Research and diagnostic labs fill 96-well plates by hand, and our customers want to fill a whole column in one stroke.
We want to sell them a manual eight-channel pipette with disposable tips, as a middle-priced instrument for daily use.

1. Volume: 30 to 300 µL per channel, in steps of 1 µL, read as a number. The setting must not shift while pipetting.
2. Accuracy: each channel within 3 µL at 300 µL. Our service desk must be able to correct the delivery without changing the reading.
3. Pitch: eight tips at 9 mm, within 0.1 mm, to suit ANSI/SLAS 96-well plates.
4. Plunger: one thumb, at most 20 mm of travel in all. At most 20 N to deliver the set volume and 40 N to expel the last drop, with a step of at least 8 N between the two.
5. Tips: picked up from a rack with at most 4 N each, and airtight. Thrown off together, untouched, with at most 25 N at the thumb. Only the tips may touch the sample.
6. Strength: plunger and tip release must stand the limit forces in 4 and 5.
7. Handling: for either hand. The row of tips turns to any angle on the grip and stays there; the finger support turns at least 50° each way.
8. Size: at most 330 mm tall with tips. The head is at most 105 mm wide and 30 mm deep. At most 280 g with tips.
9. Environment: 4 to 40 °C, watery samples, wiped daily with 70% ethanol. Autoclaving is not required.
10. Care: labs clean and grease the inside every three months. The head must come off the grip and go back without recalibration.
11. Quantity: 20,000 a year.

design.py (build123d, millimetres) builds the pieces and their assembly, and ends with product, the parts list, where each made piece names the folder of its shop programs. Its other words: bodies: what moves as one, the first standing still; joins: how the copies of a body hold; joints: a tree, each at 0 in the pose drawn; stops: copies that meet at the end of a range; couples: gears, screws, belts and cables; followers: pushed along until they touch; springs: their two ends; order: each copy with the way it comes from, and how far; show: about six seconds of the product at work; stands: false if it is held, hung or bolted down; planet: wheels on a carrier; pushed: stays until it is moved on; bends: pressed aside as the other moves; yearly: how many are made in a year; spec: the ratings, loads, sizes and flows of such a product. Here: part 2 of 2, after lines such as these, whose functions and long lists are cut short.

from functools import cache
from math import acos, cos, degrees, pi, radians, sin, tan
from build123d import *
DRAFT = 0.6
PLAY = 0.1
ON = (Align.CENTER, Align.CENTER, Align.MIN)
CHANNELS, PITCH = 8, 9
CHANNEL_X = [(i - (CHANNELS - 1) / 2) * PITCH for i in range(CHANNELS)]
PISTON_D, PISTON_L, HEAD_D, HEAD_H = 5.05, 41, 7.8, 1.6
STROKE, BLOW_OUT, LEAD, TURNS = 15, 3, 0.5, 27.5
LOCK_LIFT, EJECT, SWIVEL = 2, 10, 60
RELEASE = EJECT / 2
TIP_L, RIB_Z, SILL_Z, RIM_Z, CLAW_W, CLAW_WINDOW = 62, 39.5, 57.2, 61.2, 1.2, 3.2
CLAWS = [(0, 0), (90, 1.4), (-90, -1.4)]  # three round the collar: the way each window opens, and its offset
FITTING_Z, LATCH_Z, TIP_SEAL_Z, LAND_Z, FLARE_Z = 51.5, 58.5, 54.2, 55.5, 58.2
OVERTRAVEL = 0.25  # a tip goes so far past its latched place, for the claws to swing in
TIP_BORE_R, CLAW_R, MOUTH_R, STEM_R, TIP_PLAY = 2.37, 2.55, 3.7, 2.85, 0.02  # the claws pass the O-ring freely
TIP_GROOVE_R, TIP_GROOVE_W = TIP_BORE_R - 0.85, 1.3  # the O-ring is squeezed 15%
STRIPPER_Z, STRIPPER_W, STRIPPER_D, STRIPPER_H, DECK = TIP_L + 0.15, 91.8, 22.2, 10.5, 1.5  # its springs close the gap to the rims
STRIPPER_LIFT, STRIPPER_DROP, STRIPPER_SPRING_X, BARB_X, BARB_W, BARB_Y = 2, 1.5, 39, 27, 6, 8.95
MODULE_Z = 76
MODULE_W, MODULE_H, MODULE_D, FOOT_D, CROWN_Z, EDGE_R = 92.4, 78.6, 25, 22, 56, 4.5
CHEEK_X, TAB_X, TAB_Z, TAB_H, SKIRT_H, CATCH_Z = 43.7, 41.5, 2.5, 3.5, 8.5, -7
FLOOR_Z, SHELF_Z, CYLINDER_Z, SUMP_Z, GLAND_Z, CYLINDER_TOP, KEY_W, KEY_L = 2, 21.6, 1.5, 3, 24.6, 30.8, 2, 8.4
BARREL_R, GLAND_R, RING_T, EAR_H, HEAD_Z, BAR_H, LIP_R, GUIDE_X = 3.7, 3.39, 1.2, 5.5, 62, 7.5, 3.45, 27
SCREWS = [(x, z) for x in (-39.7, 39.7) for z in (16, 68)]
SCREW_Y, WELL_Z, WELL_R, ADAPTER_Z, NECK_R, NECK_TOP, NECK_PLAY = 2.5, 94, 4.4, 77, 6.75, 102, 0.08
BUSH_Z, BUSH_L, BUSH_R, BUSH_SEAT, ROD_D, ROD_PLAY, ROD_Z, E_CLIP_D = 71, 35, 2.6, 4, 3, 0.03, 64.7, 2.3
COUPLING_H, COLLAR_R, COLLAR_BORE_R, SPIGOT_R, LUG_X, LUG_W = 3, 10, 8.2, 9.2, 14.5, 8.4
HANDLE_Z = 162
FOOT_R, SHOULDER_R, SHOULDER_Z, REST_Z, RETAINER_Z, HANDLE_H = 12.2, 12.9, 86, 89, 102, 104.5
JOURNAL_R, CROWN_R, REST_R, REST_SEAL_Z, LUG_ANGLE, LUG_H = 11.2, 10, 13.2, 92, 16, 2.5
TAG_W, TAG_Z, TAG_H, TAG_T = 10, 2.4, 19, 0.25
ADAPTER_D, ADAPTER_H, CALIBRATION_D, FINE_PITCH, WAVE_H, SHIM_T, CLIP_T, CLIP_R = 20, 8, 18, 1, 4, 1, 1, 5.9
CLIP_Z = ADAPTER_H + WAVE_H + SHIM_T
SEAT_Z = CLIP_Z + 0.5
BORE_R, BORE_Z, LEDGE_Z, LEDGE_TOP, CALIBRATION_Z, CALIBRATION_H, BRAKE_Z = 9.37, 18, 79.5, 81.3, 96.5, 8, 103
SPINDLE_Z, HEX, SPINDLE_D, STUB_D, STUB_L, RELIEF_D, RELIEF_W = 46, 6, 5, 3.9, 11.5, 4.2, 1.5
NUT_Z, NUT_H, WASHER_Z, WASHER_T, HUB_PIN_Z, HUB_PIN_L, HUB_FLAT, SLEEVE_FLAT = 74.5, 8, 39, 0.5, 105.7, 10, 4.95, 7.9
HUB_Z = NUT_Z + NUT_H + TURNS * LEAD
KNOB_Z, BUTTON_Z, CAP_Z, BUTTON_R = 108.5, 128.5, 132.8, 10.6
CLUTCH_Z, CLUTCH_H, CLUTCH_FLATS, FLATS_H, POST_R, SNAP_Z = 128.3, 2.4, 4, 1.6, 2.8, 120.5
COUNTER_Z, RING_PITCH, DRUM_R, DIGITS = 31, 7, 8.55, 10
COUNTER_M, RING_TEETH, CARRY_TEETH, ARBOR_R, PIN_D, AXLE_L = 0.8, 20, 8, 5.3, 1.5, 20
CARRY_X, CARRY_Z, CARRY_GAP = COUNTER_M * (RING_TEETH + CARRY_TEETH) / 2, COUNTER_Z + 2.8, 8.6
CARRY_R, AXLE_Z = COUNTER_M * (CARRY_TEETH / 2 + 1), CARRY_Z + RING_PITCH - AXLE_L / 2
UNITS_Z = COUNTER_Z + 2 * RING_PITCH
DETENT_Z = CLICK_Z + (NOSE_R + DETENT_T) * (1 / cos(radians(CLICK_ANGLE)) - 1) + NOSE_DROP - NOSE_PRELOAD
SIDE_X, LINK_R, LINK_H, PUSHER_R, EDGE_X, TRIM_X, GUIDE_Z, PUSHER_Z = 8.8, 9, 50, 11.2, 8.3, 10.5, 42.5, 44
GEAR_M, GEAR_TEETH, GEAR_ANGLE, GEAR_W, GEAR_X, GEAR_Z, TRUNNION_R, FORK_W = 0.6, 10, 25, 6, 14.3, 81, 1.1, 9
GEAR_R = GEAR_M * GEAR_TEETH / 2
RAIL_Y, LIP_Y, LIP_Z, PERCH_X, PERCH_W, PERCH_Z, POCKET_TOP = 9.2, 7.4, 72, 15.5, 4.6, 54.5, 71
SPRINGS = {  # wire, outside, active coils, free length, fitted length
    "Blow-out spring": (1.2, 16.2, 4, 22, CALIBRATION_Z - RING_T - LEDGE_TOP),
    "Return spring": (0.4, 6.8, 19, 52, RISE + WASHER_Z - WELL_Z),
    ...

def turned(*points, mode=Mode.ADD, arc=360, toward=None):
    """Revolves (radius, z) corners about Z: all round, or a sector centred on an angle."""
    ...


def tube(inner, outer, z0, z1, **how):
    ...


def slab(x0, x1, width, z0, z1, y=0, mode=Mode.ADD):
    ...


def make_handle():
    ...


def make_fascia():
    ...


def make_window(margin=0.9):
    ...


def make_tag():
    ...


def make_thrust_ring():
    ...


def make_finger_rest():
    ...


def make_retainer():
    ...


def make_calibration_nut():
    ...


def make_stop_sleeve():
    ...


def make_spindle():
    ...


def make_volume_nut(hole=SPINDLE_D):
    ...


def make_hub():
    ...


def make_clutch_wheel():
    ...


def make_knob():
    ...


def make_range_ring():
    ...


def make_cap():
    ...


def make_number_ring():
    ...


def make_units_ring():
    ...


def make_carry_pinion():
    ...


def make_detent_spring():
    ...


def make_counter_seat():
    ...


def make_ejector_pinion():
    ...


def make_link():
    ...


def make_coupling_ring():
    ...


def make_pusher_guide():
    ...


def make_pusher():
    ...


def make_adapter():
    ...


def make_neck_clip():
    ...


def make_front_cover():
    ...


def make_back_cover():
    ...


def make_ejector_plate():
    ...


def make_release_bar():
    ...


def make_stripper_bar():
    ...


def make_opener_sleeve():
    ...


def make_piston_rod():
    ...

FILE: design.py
def make_guide_bush(cored=False):
    low, high = BUSH_SEAT + 0.05, WELL_Z - BUSH_SEAT - BUSH_Z - 0.05
    bore = [(1.35, BUSH_L), (1.15, BUSH_L / 2), (1.35, 0)] if cored else [(ROD_D / 2, BUSH_L), (ROD_D / 2, 0)]
    with BuildPart() as bush:  # its long reamed bore keeps the piston bar square to the cylinders
        turned((BUSH_R, 0), (BUSH_R, low), (BUSH_R + 0.6, low), (BUSH_R + 0.6, high), (BUSH_R, high), (BUSH_R, BUSH_L - 1.5), (BUSH_R - 0.4, BUSH_L), *bore)
    return bush.part


def make_piston_bar():
    half = CHANNEL_X[-1] + PITCH / 2 + 0.5
    with BuildPart() as slot:  # a piston's head floats in it, and its spring passes between the lips
        with BuildSketch():
            Circle(HEAD_D / 2 + PLAY)
            Rectangle(HEAD_D + 2 * PLAY, 6, align=(Align.CENTER, Align.MAX))
        extrude(amount=2, both=True)
        with BuildSketch(Plane.XZ.offset(-HEAD_D / 2 - 0.2)):
            with Locations((0, HEAD_H / 2 - PLAY)):
                Rectangle(PITCH, HEAD_H + 2 * PLAY)
        extrude(amount=10, taper=-DRAFT, mode=Mode.INTERSECT)
        with BuildSketch():
            Circle(LIP_R)
            Polygon((-LIP_R, 0), (-LIP_R - PLAY, -6), (LIP_R + PLAY, -6), (LIP_R, 0), align=None)
        extrude(amount=-2)
    with BuildPart() as bar:
        with BuildSketch(Plane.XZ):
            with Locations((0, 1)):
                Rectangle(2 * half, 5)
        extrude(amount=5, both=True, taper=DRAFT)
        with BuildSketch(Plane.XZ):
            Polygon((-half + 2, 3), (half - 2, 3), (half - 2, 5), (20, BAR_H), (-20, BAR_H), (-half + 2, 5), align=None)
        extrude(amount=1.2, both=True)
        tube(0, 3.6, 3, BAR_H)  # a boss, moulded over the rod's head
        with Locations((0, 0, ROD_Z - HEAD_Z)):
            add(make_piston_rod(), mode=Mode.SUBTRACT)
        with GridLocations(PITCH, 0, CHANNELS, 1):
            add(slot.part, mode=Mode.SUBTRACT)
    return bar.part


def piston_profile(stock=0):
    r, end = PISTON_D / 2 + stock, HEAD_H - PISTON_L
    return [(0, end), (r - 0.35, end), (r, end + 1), (r, -0.1), (r + 0.1, 0), (HEAD_D / 2 - 0.2, 0), (HEAD_D / 2, 0.2),
            (HEAD_D / 2, HEAD_H - 0.3), (HEAD_D / 2 - 0.3, HEAD_H), (0, HEAD_H)]


def make_piston():
    with BuildPart() as piston:
        turned(*piston_profile())
    return piston.part


def tip_seat():
    """The tip's bore from the sill down: upper land, lead-in for the O-ring, and the land that seals and guides the nose."""
    return [(CLAW_R, SILL_Z), (CLAW_R - 0.02, LAND_Z), (TIP_BORE_R + 0.01, LAND_Z - 0.55), (TIP_BORE_R - 0.03, FITTING_Z + 0.45)]


def make_tip_cone(grooved=True):
    end, seal, flare, latch = (z - MODULE_Z for z in (FITTING_Z, TIP_SEAL_Z, FLARE_Z, LATCH_Z))
    lands = [(r - TIP_PLAY, z - 0.05 + OVERTRAVEL - MODULE_Z) for r, z in tip_seat()[::-1]]
    with BuildPart() as tip_cone:
        # Clip fitting, of no standard, in one with the cylinder. Two lands guide the tip; the flare spreads its claws,
        # and stops its sill once they are past the sloped shoulder
        turned((0, end), (2, end), *lands, (STEM_R, flare), (STEM_R, latch - 0.1), (CLAW_R - 0.15, latch + 0.05), (CLAW_R - 0.15, latch + 0.3),
               (STEM_R, latch + 2), (STEM_R, CYLINDER_Z), (0, CYLINDER_Z))
        if grooved:
            tube(TIP_GROOVE_R, 3, seal - TIP_GROOVE_W / 2, seal + TIP_GROOVE_W / 2, mode=Mode.SUBTRACT)
        # Cylinder with a keyed groove that fits the shelf, and two ears; air passage, bore and gland
        turned((0, CYLINDER_Z), (BARREL_R, CYLINDER_Z), (BARREL_R, SHELF_Z - 1.6), (4.38, SHELF_Z - 1), (4.38, SHELF_Z - 0.1), (4.1, SHELF_Z + 0.15),
               (BARREL_R, SHELF_Z + 0.15), (BARREL_R, SHELF_Z + 1.4), (4.38, SHELF_Z + 1.4), (4.38, CYLINDER_TOP), (0, CYLINDER_TOP))
        slab(-KEY_W / 2, KEY_W / 2, KEY_L, SHELF_Z - 0.5, SHELF_Z + 1.5)
        slab(-2, 2, 10.4, CYLINDER_TOP - EAR_H, CYLINDER_TOP - EAR_H + RING_T)
        turned((0, end), (0.72, end), (0.62, latch + 2), (1.35, latch + 3), (1.55, SUMP_Z - 1), (2.6, SUMP_Z), (2.8, GLAND_Z), (GLAND_R, GLAND_Z),
               (GLAND_R, GLAND_Z + 0.75), (3.5, GLAND_Z + 0.95), (3.56, CYLINDER_TOP), (0, CYLINDER_TOP), mode=Mode.SUBTRACT)
    return tip_cone.part


def make_support_ring():
    with BuildPart() as ring:
        tube(2.62, 3.42, 0, RING_T)
    return ring.part


def make_cover_ring():
    catch = -EAR_H - 0.15
    with BuildPart() as ring:  # two long hooks snap under the cylinder's ears
        with BuildSketch():
            RectangleRounded(8.6, 12.3, 1.5)
            Circle(PISTON_D / 2 + PLAY, mode=Mode.SUBTRACT)
            with GridLocations(0, 9.6, 1, 2):
                Rectangle(4, 1, mode=Mode.SUBTRACT)
        extrude(amount=RING_T)
        with BuildSketch(Plane.YZ):
            Polygon((5.3, 0), (5.24, catch), (4.85, catch), (4.85, catch - 0.25), (5.35, catch - 1.25), (6.08, catch - 1.25), (6.15, 0), align=None)
            mirror(about=Plane.YZ)
        extrude(amount=2, both=True)
    return ring.part


def make_tip():
    places = [Rot(0, 0, way) * Pos(3, shift, SILL_Z) for way, shift in CLAWS]
    with BuildPart() as claws:  # they hang from the rim and stand on the fitting's shoulder
        with Locations(*places):
            Box(6, CLAW_W, TIP_L - SILL_Z, align=ON)
        turned((CLAW_R, LATCH_Z), (CLAW_R + 0.35, LATCH_Z), (MOUTH_R + 0.35, RIM_Z), (MOUTH_R, RIM_Z), toward=0, mode=Mode.INTERSECT)
    with BuildPart() as tip:
        turned((0.25, 0), (0.6, 0), (2.05, 10), (2.75, RIB_Z), (3.05, 52), (3.2, SILL_Z - 1), (4.15, SILL_Z + 0.3), (4.19, RIM_Z),
               (4.3, RIM_Z), (4.3, TIP_L), (MOUTH_R + PLAY, TIP_L), (MOUTH_R, RIM_Z), (MOUTH_R - PLAY, SILL_Z + 1), *tip_seat(), (2.12, RIB_Z), (1.62, 10))
        for angle in range(30, 360, 60):  # ribs
            turned((2.6, RIB_Z), (3.05, RIB_Z), (3.4, SILL_Z), (2.9, SILL_Z), arc=10, toward=angle)
        with Locations(*places):
            Box(6, CLAW_WINDOW, RIM_Z - SILL_Z, align=ON, mode=Mode.SUBTRACT)
        add(claws.part)
    return tip.part


def make_spring(name):
    wire, outside, _, _, fitted = SPRINGS[name]
    with BuildPart() as spring:  # the room that the coils take
        tube(outside / 2 - wire, outside / 2, 0, fitted)
    return spring.part


def make_o_ring(bore, cord):
    with BuildPart() as ring:
        Torus((bore + cord) / 2, cord / 2)
    return ring.part


def make_screw(length):
    with BuildPart() as screw:
        turned((0, -length), (0.2, -length), (1.1, 1.76 - length), (1.1, 0), (2.1, 0), (2.1, 1.06), (1.4, 1.83), (0, 1.83))
    return screw.part


def make_pin(length):
    with BuildPart() as pin:
        Cylinder(PIN_D / 2, length, align=ON)
        chamfer(pin.edges().filter_by(GeomType.CIRCLE), 0.15)
    return pin.part


def make_washer(bore, outside, high):
    with BuildPart() as washer:
        tube(bore / 2, outside / 2, 0, high)
    return washer.part


def make_e_clip():
    with BuildPart() as clip:
        tube(E_CLIP_D / 2, 3, 0, 0.6)
        slab(0, 4, 1.9, 0, 0.6, mode=Mode.SUBTRACT)
    return clip.part


def in_handle(z, x=0, y=0):
    return [x, y, HANDLE_Z + z]


def in_module(z, x=0, y=0):
    return [x, y, MODULE_Z + z]


def row(z, piece, places=CHANNEL_X):
    return [Pos(x, 0, z) * piece for x in places]


if __name__ == "__main__":
    number_ring, carry_pinion, plate, screw = make_number_ring(), make_carry_pinion(), make_ejector_plate(), make_screw(9.5)
    assembly = Compound(children=[
        Pos(in_handle(0)) * make_handle(),  # Handle-1
        Pos(in_handle(0)) * make_fascia(),  # Fascia-1
        Pos(in_handle(0)) * make_window(),  # Window-1
        Pos(in_handle(TAG_Z)) * make_tag(),  # Tag-1
        Pos(in_handle(SHOULDER_Z)) * make_thrust_ring(),  # Thrust ring-1
        Pos(in_handle(REST_SEAL_Z)) * make_o_ring(20, 1.5),  # Rest O-ring-1
        Pos(in_handle(REST_Z)) * make_finger_rest(),  # Finger rest-1
        Pos(in_handle(RETAINER_Z)) * make_retainer(),  # Retainer-1
        Pos(in_handle(CALIBRATION_Z)) * make_calibration_nut(),  # Calibration nut-1
        Pos(in_handle(BRAKE_Z)) * make_o_ring(16.5, 1),  # Calibration O-ring-1
        Pos(in_handle(LEDGE_TOP + BLOW_OUT)) * make_stop_sleeve(),  # Stop sleeve-1
        Pos(in_handle(LEDGE_TOP)) * make_spring("Blow-out spring"),  # Blow-out spring-1
        Pos(in_handle(SPINDLE_Z)) * Rot(0, 0, 90) * make_spindle(),  # Spindle-1
        Pos(in_handle(NUT_Z)) * make_volume_nut(),  # Volume nut-1
        Pos(in_handle(HUB_Z)) * make_hub(),  # Hub-1
        Pos(in_handle(HUB_PIN_Z, -HUB_PIN_L / 2)) * Rot(0, 90, 0) * make_pin(HUB_PIN_L),  # Hub pin-1
        Pos(in_handle(SNAP_Z)) * make_o_ring(4, 1.2),  # Lock O-ring-1
        Pos(in_handle(CLUTCH_Z)) * make_clutch_wheel(),  # Clutch wheel-1
        Pos(in_handle(CLUTCH_Z + CLUTCH_H)) * screw,  # Clutch screw-1
        Pos(in_handle(KNOB_Z)) * make_knob(),  # Knob-1
        Pos(in_handle(BUTTON_Z)) * make_range_ring(),  # Range ring-1
        Pos(in_handle(CAP_Z)) * make_cap(),  # Cap-1
        Pos(in_handle(DETENT_Z)) * Rot(0, 0, 45) * make_detent_spring(),  # Detent spring-1
        Pos(in_handle(UNITS_Z)) * make_units_ring(),  # Units ring-1
        *[Pos(in_handle(COUNTER_Z + i * RING_PITCH)) * number_ring for i in (1, 0)],  # Number ring
        *[Pos(in_handle(CARRY_Z + i * RING_PITCH, CARRY_X)) * carry_pinion for i in (1, 0)],  # Carry pinion
        Pos(in_handle(AXLE_Z, CARRY_X)) * make_pin(AXLE_L),  # Carry axle-1
        Pos(in_handle(SEAT_Z)) * make_counter_seat(),  # Counter seat-1
        Pos(in_handle(0)) * make_pusher(),  # Pusher-1
        Pos(in_handle(0)) * make_pusher_guide(),  # Pusher guide-1
        Pos(in_handle(0)) * make_link(),  # Link-1
        Pos(in_handle(GEAR_Z, GEAR_X)) * Rot(90, 0, 0) * make_ejector_pinion(),  # Ejector pinion-1
        Pos(in_handle(PERCH_Z, PERCH_X)) * make_spring("Ejector spring"),  # Ejector spring-1
        Pos(in_handle(-COUPLING_H)) * make_coupling_ring(),  # Coupling ring-1
        Pos(in_handle(0)) * make_adapter(),  # Adapter-1
        Pos(in_handle(ADAPTER_H)) * make_washer(14, 18, WAVE_H),  # Wave washer-1
        Pos(in_handle(CLIP_Z - SHIM_T)) * make_washer(14, 18, SHIM_T),  # Neck washer-1
        Pos(in_handle(CLIP_Z)) * make_neck_clip(),  # Neck clip-1
        Pos(in_module(0)) * make_front_cover(),  # Front cover-1
        Pos(in_module(0)) * Rot(0, 0, 180) * make_back_cover(),  # Back cover-1
        *[Pos(in_module(z, x, SCREW_Y)) * Rot(-90, 0, 0) * screw for x, z in SCREWS],  # Cover screw
        Pos(in_module(BUSH_Z)) * make_guide_bush(),  # Guide bush-1
        Pos(in_module(ROD_Z)) * make_piston_rod(),  # Piston rod-1
        Pos(in_module(HEAD_Z)) * Rot(0, 0, 180) * make_piston_bar(),  # Piston bar-1
        Pos(in_module(WELL_Z)) * make_spring("Return spring"),  # Return spring-1
        Pos(in_handle(WASHER_Z)) * make_washer(3.2, 7, WASHER_T),  # Washer-1
        Pos(in_handle(WASHER_Z + WASHER_T)) * make_e_clip(),  # E-clip-1
        *row(MODULE_Z + HEAD_Z, make_piston()),  # Piston
        *row(MODULE_Z + CYLINDER_TOP + RING_T, make_spring("Piston spring")),  # Piston spring
        *row(MODULE_Z + CYLINDER_TOP, make_cover_ring()),  # Cover ring
        *row(MODULE_Z + GLAND_Z + 1 + RING_T, make_spring("Seal spring")),  # Seal spring
        *row(MODULE_Z + GLAND_Z + 1, make_support_ring()),  # Support ring
        *row(MODULE_Z + GLAND_Z + 0.5, make_o_ring(5, 1)),  # Piston O-ring
        *row(MODULE_Z, make_tip_cone()),  # Tip cone
        *row(TIP_SEAL_Z, make_o_ring(3, 1)),  # Fitting O-ring
        *[Pos(in_module(0)) * Rot(0, 0, angle) * plate for angle in (0, 180)],  # Ejector plate
        Pos(in_module(0)) * make_release_bar(),  # Release bar-1
        *row(RIM_Z, make_opener_sleeve()),  # Opener sleeve
        *row(STRIPPER_Z + DECK, make_spring("Stripper spring"), (-STRIPPER_SPRING_X, STRIPPER_SPRING_X)),  # Stripper spring
        Pos(0, 0, STRIPPER_Z) * make_stripper_bar(),  # Stripper bar-1
        *row(0, make_tip()),  # Tip
    ])

EACH = range(1, CHANNELS + 1)
UP, DOWN, LEFT, RIGHT, FRONT, BACK = [0, 0, 1], [0, 0, -1], [-1, 0, 0], [1, 0, 0], [0, -1, 0], [0, 1, 0]
GREY, LIGHT, BLACK, WHITE, STEEL = "#a9aaab plastic", "#c6c5c5 plastic", "#161616 plastic", "white plastic", "stainless steel"
POM = "acetal (POM)"
MADE = {
    "Handle": ("PP-GF30", LIGHT), "Fascia": ("PP", "#b7b6b3 plastic"), "Window": ("PC", "clear"), "Tag": ("PP", BLACK),
    "Thrust ring": (POM, BLACK), "Finger rest": ("PP-GF30", LIGHT), "Retainer": (POM, LIGHT),
    "Calibration nut": (POM, LIGHT), "Stop sleeve": ("PBT-GF30", WHITE), "Spindle": ("stainless steel 303", STEEL), "Volume nut": (POM, WHITE),
    "Hub": ("PA6-GF30", BLACK), "Clutch wheel": ("PA6-GF30", WHITE), "Knob": (POM, BLACK),
    "Range ring": ("PP", "#d9481c plastic"), "Cap": ("PP", BLACK),
    "Detent spring": ("stainless spring steel 301", STEEL), "Units ring": (POM, BLACK), "Number ring": (POM, BLACK),
    "Carry pinion": ("PA6", WHITE), "Counter seat": ("PBT-GF30", BLACK),
    "Pusher": (POM, LIGHT), "Pusher guide": (POM, BLACK), "Link": ("PBT-GF30", LIGHT), "Ejector pinion": ("PA6-GF30", WHITE),
    "Coupling ring": (POM, LIGHT), "Adapter": ("PBT-GF30", LIGHT), "Neck clip": ("stainless spring steel 301", STEEL),
    "Front cover": ("PP-GF30", GREY), "Back cover": ("PP-GF30", GREY), "Piston bar": ("PBT-GF30", BLACK), "Piston": ("stainless steel 316", STEEL),
    "Cover ring": (POM, WHITE), "Support ring": (POM, WHITE), "Tip cone": ("PVDF", BLACK), "Piston rod": ("stainless steel 304", STEEL), "Guide bush": (POM, WHITE),
    "Ejector plate": ("PP-GF30", GREY), "Release bar": ("PP-GF30", GREY), "Opener sleeve": ("PA6", BLACK), "Stripper bar": (POM, BLACK),
    "Tip": ("PP medical", "clear"), **{name: ("stainless steel 304", STEEL) for name in SPRINGS},
}
BOUGHT = {
    "Rest O-ring": "ORING 20x1.5", "Calibration O-ring": "ORING 16.5x1",
    "Clutch screw": "TAPPING 2.2x9.5", "Cover screw": "TAPPING 2.2x9.5", "Carry axle": "ISO2338 1.5x20",
    "Washer": "ISO7089 M3", "E-clip": "DIN6799 2.3",
}
STAINLESS = {"Hub pin": "coiled spring pin ISO 8750 1.5 x 10", "Neck washer": "shim washer 14 x 18 x 1",
             "Wave washer": "crest-to-crest wave washer 14 x 18 x 4, free height 6, 70 N"}
# A ring drags 0.25 N on a greased piston, and 1.3 N in a dry tip
SOFT_SEALS = {"Piston O-ring": "ORING 5x1", "Fitting O-ring": "ORING 3x1", "Lock O-ring": "ORING 4x1.2"}


def thread(male, d, pitch, z0, z1):
    return {"male": male, "d": d, "pitch": pitch, "from": [0, 0, z0], "to": [0, 0, z1]}


TRAITS = {
    "Handle": {"threads": [thread(False, ADAPTER_D, FINE_PITCH, 1, BORE_Z), thread(False, CALIBRATION_D, FINE_PITCH, BRAKE_Z - 1.5, CALIBRATION_Z - 2)]},
    "Adapter": {"threads": [thread(True, ADAPTER_D, FINE_PITCH, ADAPTER_H, 1)]},
    "Counter seat": {"threads": [thread(True, ADAPTER_D, FINE_PITCH, BORE_Z - SEAT_Z, 0)]},
    "Calibration nut": {"threads": [thread(True, CALIBRATION_D, FINE_PITCH, 0, BRAKE_Z - 0.7 - CALIBRATION_Z)]},
    "Spindle": {"threads": [thread(True, SPINDLE_D, LEAD, HUB_Z - SPINDLE_Z, NUT_Z + RELIEF_W - SPINDLE_Z)]},
    "Volume nut": {"threads": [thread(False, SPINDLE_D, LEAD, 0, NUT_H)]},
    "Detent spring": {"flexible": True},
    "Tip": {"flexible": True},  # only its three claws flex
}


def each(name, count=CHANNELS):
    return [f"{name}-{i + 1}" for i in range(count)]


def pairs(first, second, *how):
    return [[a, b, *how] for a, b in zip(each(first), each(second))]


def joint(name, kind, on, moves, at, axis, **more):
    return {"name": name, "type": kind, "on": on, "moves": moves, "at": at, "axis": axis, **more}


def seated(name, number, foot, below, above):
    return {"copy": f"{name}-{number}", "from": [below, foot], "to": [above, [*foot[:2], foot[2] + SPRINGS[name][-1]]]}


def put(copies, way=None, travel=30):
    return {"put": [copies] if isinstance(copies, str) else copies, **({"from": way, "travel": travel} if way else {})}


def channel(i):
    """A cylinder is closed over its seal, takes its sprung piston, and is pressed into shelf and bar between two fingers."""
    stack = ("Piston O-ring", "Support ring", "Seal spring", "Cover ring", "Piston spring", "Piston")
    return [{"group": f"channel {i}", "steps": [put(f"Tip cone-{i}"), *[put(f"{name}-{i}", UP, 40) for name in stack]]}, put(f"@channel {i}", BACK)]


def act(name, moved, grip, at, by, curve):
    return {"act": name, "joint": moved, "from": curve[0][0], "to": curve[-1][0], "grip": grip, "at": at, "hold": "Handle-1", "by": by,
            "curve": curve, "source": "worked"}


BUTTON, THUMB = in_handle(BUTTON_Z + 1, BUTTON_R), in_handle(CAP_Z + 1.9)
LIFTERS = ["Return spring-1", *each("Piston spring"), *pairs("Piston O-ring", "Piston"), "grease"]
FULL = STROKE + BLOW_OUT
ROLL = 180 / (pi * GEAR_R)

product = {
    "name": "Manual 8-channel pipette, 30 to 300 microlitres",
    "yearly": 20000,
    "stands": False,
    "pieces": {
        **{name: {"folder": name.lower().replace(" ", "_").replace("-", "_"), "material": material, "finish": finish, **TRAITS.get(name, {})}
           for name, (material, finish) in MADE.items()},
        **{name: {"bought": size, **({"material": "rubber FKM"} if "O-ring" in name else {})} for name, size in BOUGHT.items()},
        **{name: {"bought": size, "material": STEEL, "finish": STEEL} for name, size in STAINLESS.items()},
        **{name: {"bought": size, "material": "rubber EPDM 50 Shore A"} for name, size in SOFT_SEALS.items()},
    },
    "bodies": {
        "handle": ["Handle-1"],  # with the calibration nut, which a service key sets by a turn either way
        "rest": ["Finger rest-1"],
        "nut": ["Volume nut-1"],
        "spindle": ["Spindle-1", "Hub-1", "Hub pin-1", "Lock O-ring-1", "Clutch wheel-1", "Clutch screw-1"],
        "knob": ["Knob-1", "Range ring-1", "Cap-1"],
        "sleeve": ["Stop sleeve-1"],
        "units": ["Units ring-1"], "tens": ["Number ring-1"], "hundreds": ["Number ring-2"],
        "upper pinion": ["Carry pinion-1"], "lower pinion": ["Carry pinion-2"],
        "pusher": ["Pusher-1", "Pusher guide-1"],
        "link": ["Link-1", "Coupling ring-1"],
        "gear": ["Ejector pinion-1"],
        "module": ["Front cover-1", "Back cover-1", "Neck clip-1", "Neck washer-1", "Wave washer-1", "Guide bush-1", *each("Cover screw", 4),
                   *each("Tip cone"), *each("Piston O-ring"), *each("Cover ring"), *each("Fitting O-ring")],
        "pistons": ["Piston bar-1", "Piston rod-1", "Washer-1", "E-clip-1", *each("Piston")],  # the pistons float sideways
        "opener": ["Release bar-1", *each("Ejector plate", 2), *each("Opener sleeve")],  # the sleeves float sideways
        "stripper": ["Stripper bar-1"],
        **{f"gland {i}": [f"Support ring-{i}"] for i in EACH},
        **{f"tip {i}": [f"Tip-{i}"] for i in EACH},
    },
    "joins": [
        ["Fascia-1", "Handle-1", "weld"], ["Pusher-1", "Pusher guide-1", "weld"],  # ultrasonic
        ["Hub pin-1", "Spindle-1", "press"], ["Hub pin-1", "Hub-1", "press"],  # the pin springs open in both
        ["Carry axle-1", "Handle-1", "press"],  # shut in by the link's rib
        *[[copy, "Front cover-1", "press"] for copy in each("Tip cone")],
        ["Piston bar-1", "Piston rod-1", "overmould"],
        ["Coupling ring-1", "Link-1", "snap"],  # on with 4 N, off with 13 N
        ["Retainer-1", "Handle-1", "snap"], ["Cap-1", "Knob-1", "snap"], ["E-clip-1", "Piston rod-1", "snap"],
        ["Neck clip-1", "Front cover-1", "snap"], ["Neck clip-1", "Back cover-1", "snap"],
        *[[copy, "Release bar-1", "snap"] for copy in each("Ejector plate", 2) + each("Opener sleeve")],
        *pairs("Cover ring", "Tip cone", "snap"),
    ],
    "joints": [
        joint("rest", "hinge", "handle", "rest", in_handle(REST_Z + 6), UP, range=[-SWIVEL, SWIVEL], holds_by=["Rest O-ring-1", "Finger rest-1"]),
        # The wave washer draws the covers' shoulder against the adapter's foot
        joint("swivel", "hinge", "handle", "module", in_handle(0), UP, holds_by=["Wave washer-1", "Adapter-1"]),
        joint("plunger", "slide", "handle", "nut", in_handle(LEDGE_Z), DOWN, range=[0, FULL]),  # one lead less for each turn of the dial
        joint("volume", "screw", "nut", "spindle", in_handle(LEDGE_Z), DOWN, pitch=LEAD, range=[0, 360 * TURNS], after={"lock": LOCK_LIFT},
              holds_by=["Detent spring-1", "Units ring-1"]),
        # Pushed down, the knob also turns idly; its O-ring is a detent and seals nothing
        joint("lock", "slide", "spindle", "knob", in_handle(SNAP_Z), UP, range=[0, LOCK_LIFT], holds_by=["Lock O-ring-1", "Knob-1"]),
        joint("blow-out", "slide", "handle", "sleeve", in_handle(CALIBRATION_Z), DOWN, range=[0, BLOW_OUT]),
        joint("pistons", "slide", "module", "pistons", in_module(BUSH_Z + BUSH_L / 2), DOWN, range=[0, FULL]),
        *[joint(ring, "hinge", "handle", ring, in_handle(COUNTER_Z + (i + 0.3) * RING_PITCH), DOWN) for i, ring in enumerate(("hundreds", "tens", "units"))],
        *[joint(pinion, "hinge", "handle", pinion, in_handle(CARRY_Z + (i + 0.5) * RING_PITCH, CARRY_X), UP) for i, pinion in enumerate(("lower pinion", "upper pinion"))],
        # The link's spring lifts the pusher back through the pinion
        joint("eject", "slide", "handle", "pusher", in_handle(GEAR_Z, SIDE_X), DOWN, range=[0, EJECT], holds_by="hand"),
        joint("link", "slide", "handle", "link", in_handle(POCKET_TOP, GEAR_X), DOWN, range=[0, RELEASE]),
        joint("gear", "hinge", "link", "gear", in_handle(GEAR_Z, GEAR_X), BACK),
        joint("opener", "slide", "module", "opener", in_module(MODULE_H), DOWN, range=[0, RELEASE]),
        joint("stripper", "slide", "opener", "stripper", in_module(CATCH_Z), DOWN, range=[-STRIPPER_LIFT, STRIPPER_DROP]),
        *[joint(f"gland {i}", "slide", "module", f"gland {i}", in_module(GLAND_Z + RING_T, x), UP, range=[0, 1]) for i, x in zip(EACH, CHANNEL_X)],
        *[joint(f"tip {i}", "slide", "module", f"tip {i}", [x, 0, TIP_SEAL_Z], DOWN, range=[0, 25], loose=True, holds_by=[f"Tip-{i}", f"Tip cone-{i}"])
          for i, x in zip(EACH, CHANNEL_X)],
    ],
    "stops": [
        *[{"joint": "rest", "at": end, "between": ["Finger rest-1", "Handle-1"]} for end in (-SWIVEL, SWIVEL)],
        {"joint": "plunger", "at": 0, "between": ["Volume nut-1", "Handle-1"]},
        {"joint": "plunger", "at": FULL, "between": ["Hub-1", "Stop sleeve-1"]},
        {"joint": "blow-out", "at": BLOW_OUT, "between": ["Stop sleeve-1", "Handle-1"]},
        {"joint": "volume", "at": 0, "between": ["Spindle-1", "Volume nut-1"]},
        {"joint": "volume", "at": 360 * TURNS, "between": ["Hub-1", "Volume nut-1"]},
        {"joint": "lock", "at": 0, "between": ["Cap-1", "Clutch screw-1"]},
        {"joint": "lock", "at": LOCK_LIFT, "between": ["Knob-1", "Clutch wheel-1"]},
        {"joint": "eject", "at": 0, "between": ["Pusher guide-1", "Thrust ring-1"]},
        {"joint": "eject", "at": EJECT, "between": ["Pusher guide-1", "Handle-1"]},
        *[{"joint": "stripper", "at": end, "between": ["Stripper bar-1", "Release bar-1"]} for end in (-STRIPPER_LIFT, STRIPPER_DROP)],
    ],
    "couples": [
        {"follows": "units", "drive": "volume", "ratio": 1, "between": ["Units ring-1", "Spindle-1"]},
        {"follows": "gear", "drive": "eject", "ratio": ROLL / 2, "between": ["Ejector pinion-1", "Pusher-1"], "planet": True},
        {"follows": "link", "drive": "gear", "ratio": 1 / ROLL, "between": ["Handle-1", "Ejector pinion-1"], "planet": True},
        {"follows": "opener", "drive": "link", "ratio": 1, "between": ["Ejector plate-1", "Coupling ring-1"]},
    ],
    "followers": [
        {"joint": "blow-out", "between": ["Stop sleeve-1", "Hub-1"], "toward": -1},
        {"joint": "pistons", "between": ["Piston rod-1", "Spindle-1"], "toward": -1},
        {"joint": "upper pinion", "between": ["Carry pinion-1", "Units ring-1"], "pushed": True},
        {"joint": "tens", "between": ["Number ring-1", "Carry pinion-1"], "pushed": True},
        {"joint": "lower pinion", "between": ["Carry pinion-2", "Number ring-1"], "pushed": True},
        {"joint": "hundreds", "between": ["Number ring-2", "Carry pinion-2"], "pushed": True},
        # A support ring rides on its O-ring, and gives it room to bulge
        *[{"joint": f"gland {i}", "between": [f"Support ring-{i}", f"Piston O-ring-{i}"], "toward": -1} for i in EACH],
        # The stripper bar first yields on its springs while the sleeves open the claws, and only then pushes the tips
        *[{"joint": f"tip {i}", "between": [f"Tip-{i}", "Stripper bar-1"], "pushed": True} for i in EACH],
    ],
    "bends": [["Detent spring-1", "Units ring-1"]],
    "springs": [
        seated("Blow-out spring", 1, in_handle(LEDGE_TOP), "handle", "sleeve"),
        seated("Return spring", 1, in_module(WELL_Z), "module", "pistons"),
        seated("Ejector spring", 1, in_handle(PERCH_Z, PERCH_X), "handle", "link"),
        *[seated("Piston spring", i, in_module(CYLINDER_TOP + RING_T, x), "module", "pistons") for i, x in zip(EACH, CHANNEL_X)],
        *[seated("Seal spring", i, in_module(GLAND_Z + 1 + RING_T, x), f"gland {i}", "module") for i, x in zip(EACH, CHANNEL_X)],
        *[seated("Stripper spring", i, [x, 0, STRIPPER_Z + DECK], "stripper", "opener") for i, x in ((1, -STRIPPER_SPRING_X), (2, STRIPPER_SPRING_X))],
    ],

    "order": [
        put("Handle-1"),
        {"group": "screw", "steps": [put("Spindle-1"), put("Volume nut-1", UP)]}, put("@screw", DOWN, 110),
        *[put(copy, DOWN, 60) for copy in ("Detent spring-1", "Units ring-1", "Number ring-1", "Number ring-2", "Counter seat-1")],
        {"group": "carry", "steps": [put("Carry axle-1"), put("Carry pinion-2", UP), put("Carry pinion-1", UP)]}, put("@carry", RIGHT),
        # A mandrel holds the spindle up through the open foot while the hub is pinned
        {"group": "calibration", "steps": [put("Calibration nut-1"), put("Calibration O-ring-1", UP)]},
        *[put(copy, UP, 40) for copy in ("Blow-out spring-1", "Stop sleeve-1", "@calibration", "Hub-1")], put("Hub pin-1", RIGHT),
        {"group": "link", "steps": [put("Link-1"), put("Ejector pinion-1", LEFT)]}, put("@link", RIGHT), put("Pusher guide-1", UP, 90),
        *[put(copy, UP, 50) for copy in ("Thrust ring-1", "Rest O-ring-1", "Finger rest-1", "Retainer-1")],
        put("Ejector spring-1", RIGHT), put("Pusher-1", RIGHT),
        *[put(copy, UP, 40) for copy in ("Lock O-ring-1", "Knob-1", "Clutch wheel-1", "Clutch screw-1", "Range ring-1", "Cap-1")],
        {"group": "module", "steps": [
            put("Front cover-1"),
            {"group": "drive", "steps": [put("Piston rod-1"), put("Piston bar-1", DOWN), put("Guide bush-1", UP, 65)]}, put("@drive", BACK),
            *[step for i in EACH for step in channel(i)],
            put("Back cover-1", BACK), put(each("Cover screw", 4), BACK),
            {"group": "openers", "steps": [put("Release bar-1"), put(each("Opener sleeve"), DOWN)]}, put("@openers", DOWN),
            put("Ejector plate-1", FRONT), put("Ejector plate-2", BACK), put("Coupling ring-1", UP, 60),  # the plates are bowed in
            put(each("Fitting O-ring"), DOWN), put(each("Stripper spring", 2), DOWN), put("Stripper bar-1", DOWN),
            *[put(copy, UP, 60) for copy in ("Adapter-1", "Wave washer-1", "Neck washer-1")], put("Neck clip-1", LEFT),
            put("Return spring-1", UP, 65), put("Washer-1", UP), put("E-clip-1", LEFT)]},
        put("@module", DOWN, 60),
        put(["Tag-1", "Window-1"], FRONT), put("Fascia-1", FRONT), put(each("Tip"), DOWN),
    ],
    "show": [
        {"move": {"plunger": STROKE}, "seconds": 0.7}, {"move": {"plunger": 0}, "seconds": 0.8},
        {"move": {"plunger": STROKE}, "seconds": 0.6}, {"move": {"plunger": FULL}, "seconds": 0.3}, {"move": {"plunger": 0}, "seconds": 0.5},
        {"move": {"eject": 2 * STRIPPER_LIFT, "stripper": -STRIPPER_LIFT}, "seconds": 0.5},
        {"move": {"eject": EJECT, "stripper": STRIPPER_DROP, **{f"tip {i}": 25 for i in EACH}}, "seconds": 0.4}, {"move": {"eject": 0}, "seconds": 0.4},
        {"move": {"lock": LOCK_LIFT}, "seconds": 0.3}, {"move": {"volume": 720}, "seconds": 1.2}, {"move": {"lock": 0}, "seconds": 0.3},
    ],
    "spec": {
        "size": [MODULE_W, None, 297.5],
        "grams": 220,
        "mates": [["Tip cone-1", "pitch 9"]],
        "wetted": each("Tip"),
        "meets": ["water", "ethanol"],
        "range_c": [4, 40],
        "work": [{"drive": "plunger", "by": "finger", "out": "pistons", "travel": FULL, "newtons": 4},
                 {"drive": "eject", "by": "finger", "out": "opener", "travel": RELEASE, "newtons": 25}],
        "loads": [{"joint": "plunger", "newtons": 40}, {"joint": "eject", "newtons": 25}],
        "flows": [{"of": "air", "bar": 0.05, "in": [CHANNEL_X[0], 0, 3], "out": in_module(SUMP_Z + 3, CHANNEL_X[0]), "bore": 0.5}],
        "acts": [
            act("swivel finger rest", "rest", "Finger rest-1", in_handle(REST_Z + 21, -30), [["Rest O-ring-1", "Finger rest-1"]],
                [[0, 0], [2, 4], [5, 3], [SWIVEL, 3]]),
            act("swivel module", "swivel", "Front cover-1", in_module(40, 40, -12), ["Wave washer-1", ["Wave washer-1", "Adapter-1"], ["Front cover-1", "Adapter-1"]],
                [[0, 0], [2, 5], [5, 4], [90, 4]]),
            act("pull knob to unlock", "lock", "Knob-1", BUTTON, [["Lock O-ring-1", "Knob-1"]], [[0, 0.2], [0.8, 2.2], [1.6, 0], [LOCK_LIFT, 0.2]]),
            act("volume dial", "volume", "Range ring-1", BUTTON, [["Detent spring-1", "Units ring-1"]], [[0, 3], [1, 19], [5, 25], [18, 13], [31, -2], [35, -3], [36, 3]]),
            act("push knob to lock", "lock", "Cap-1", THUMB, [["Lock O-ring-1", "Knob-1"]], [[LOCK_LIFT, 0.2], [1.2, 2.2], [0.4, 0], [0, 0.2]]),
            act("tip on", "tip 1", "Tip-1", [CHANNEL_X[0], 0, 48], [["Tip-1", "Tip cone-1"], ["Fitting O-ring-1", "Tip-1"]],
                [[12, 0], [1.8, 0], [1.3, 1.2], [0.6, 3.2], [0.1, 2.6], [0, 2]]),
            act("plunger first stop", "plunger", "Cap-1", THUMB, LIFTERS, [[0, 8.4], [STROKE, 13.7]]),
            act("plunger blow-out", "plunger", "Cap-1", THUMB, [*LIFTERS, "Blow-out spring-1"], [[STROKE, 13.7], [STROKE + 0.1, 24.6], [FULL, 29.5]]),
            act("tip eject", "eject", "Pusher-1", in_handle(104, 18), ["Ejector spring-1", *each("Stripper spring", 2), *pairs("Tip", "Opener sleeve"),
                *pairs("Fitting O-ring", "Tip")], [[0, 4.5], [1, 5], [2.5, 13], [4, 11], [4.5, 12], [6, 12], [7.5, 5], [EJECT, 3]]),
        ],
    },
}
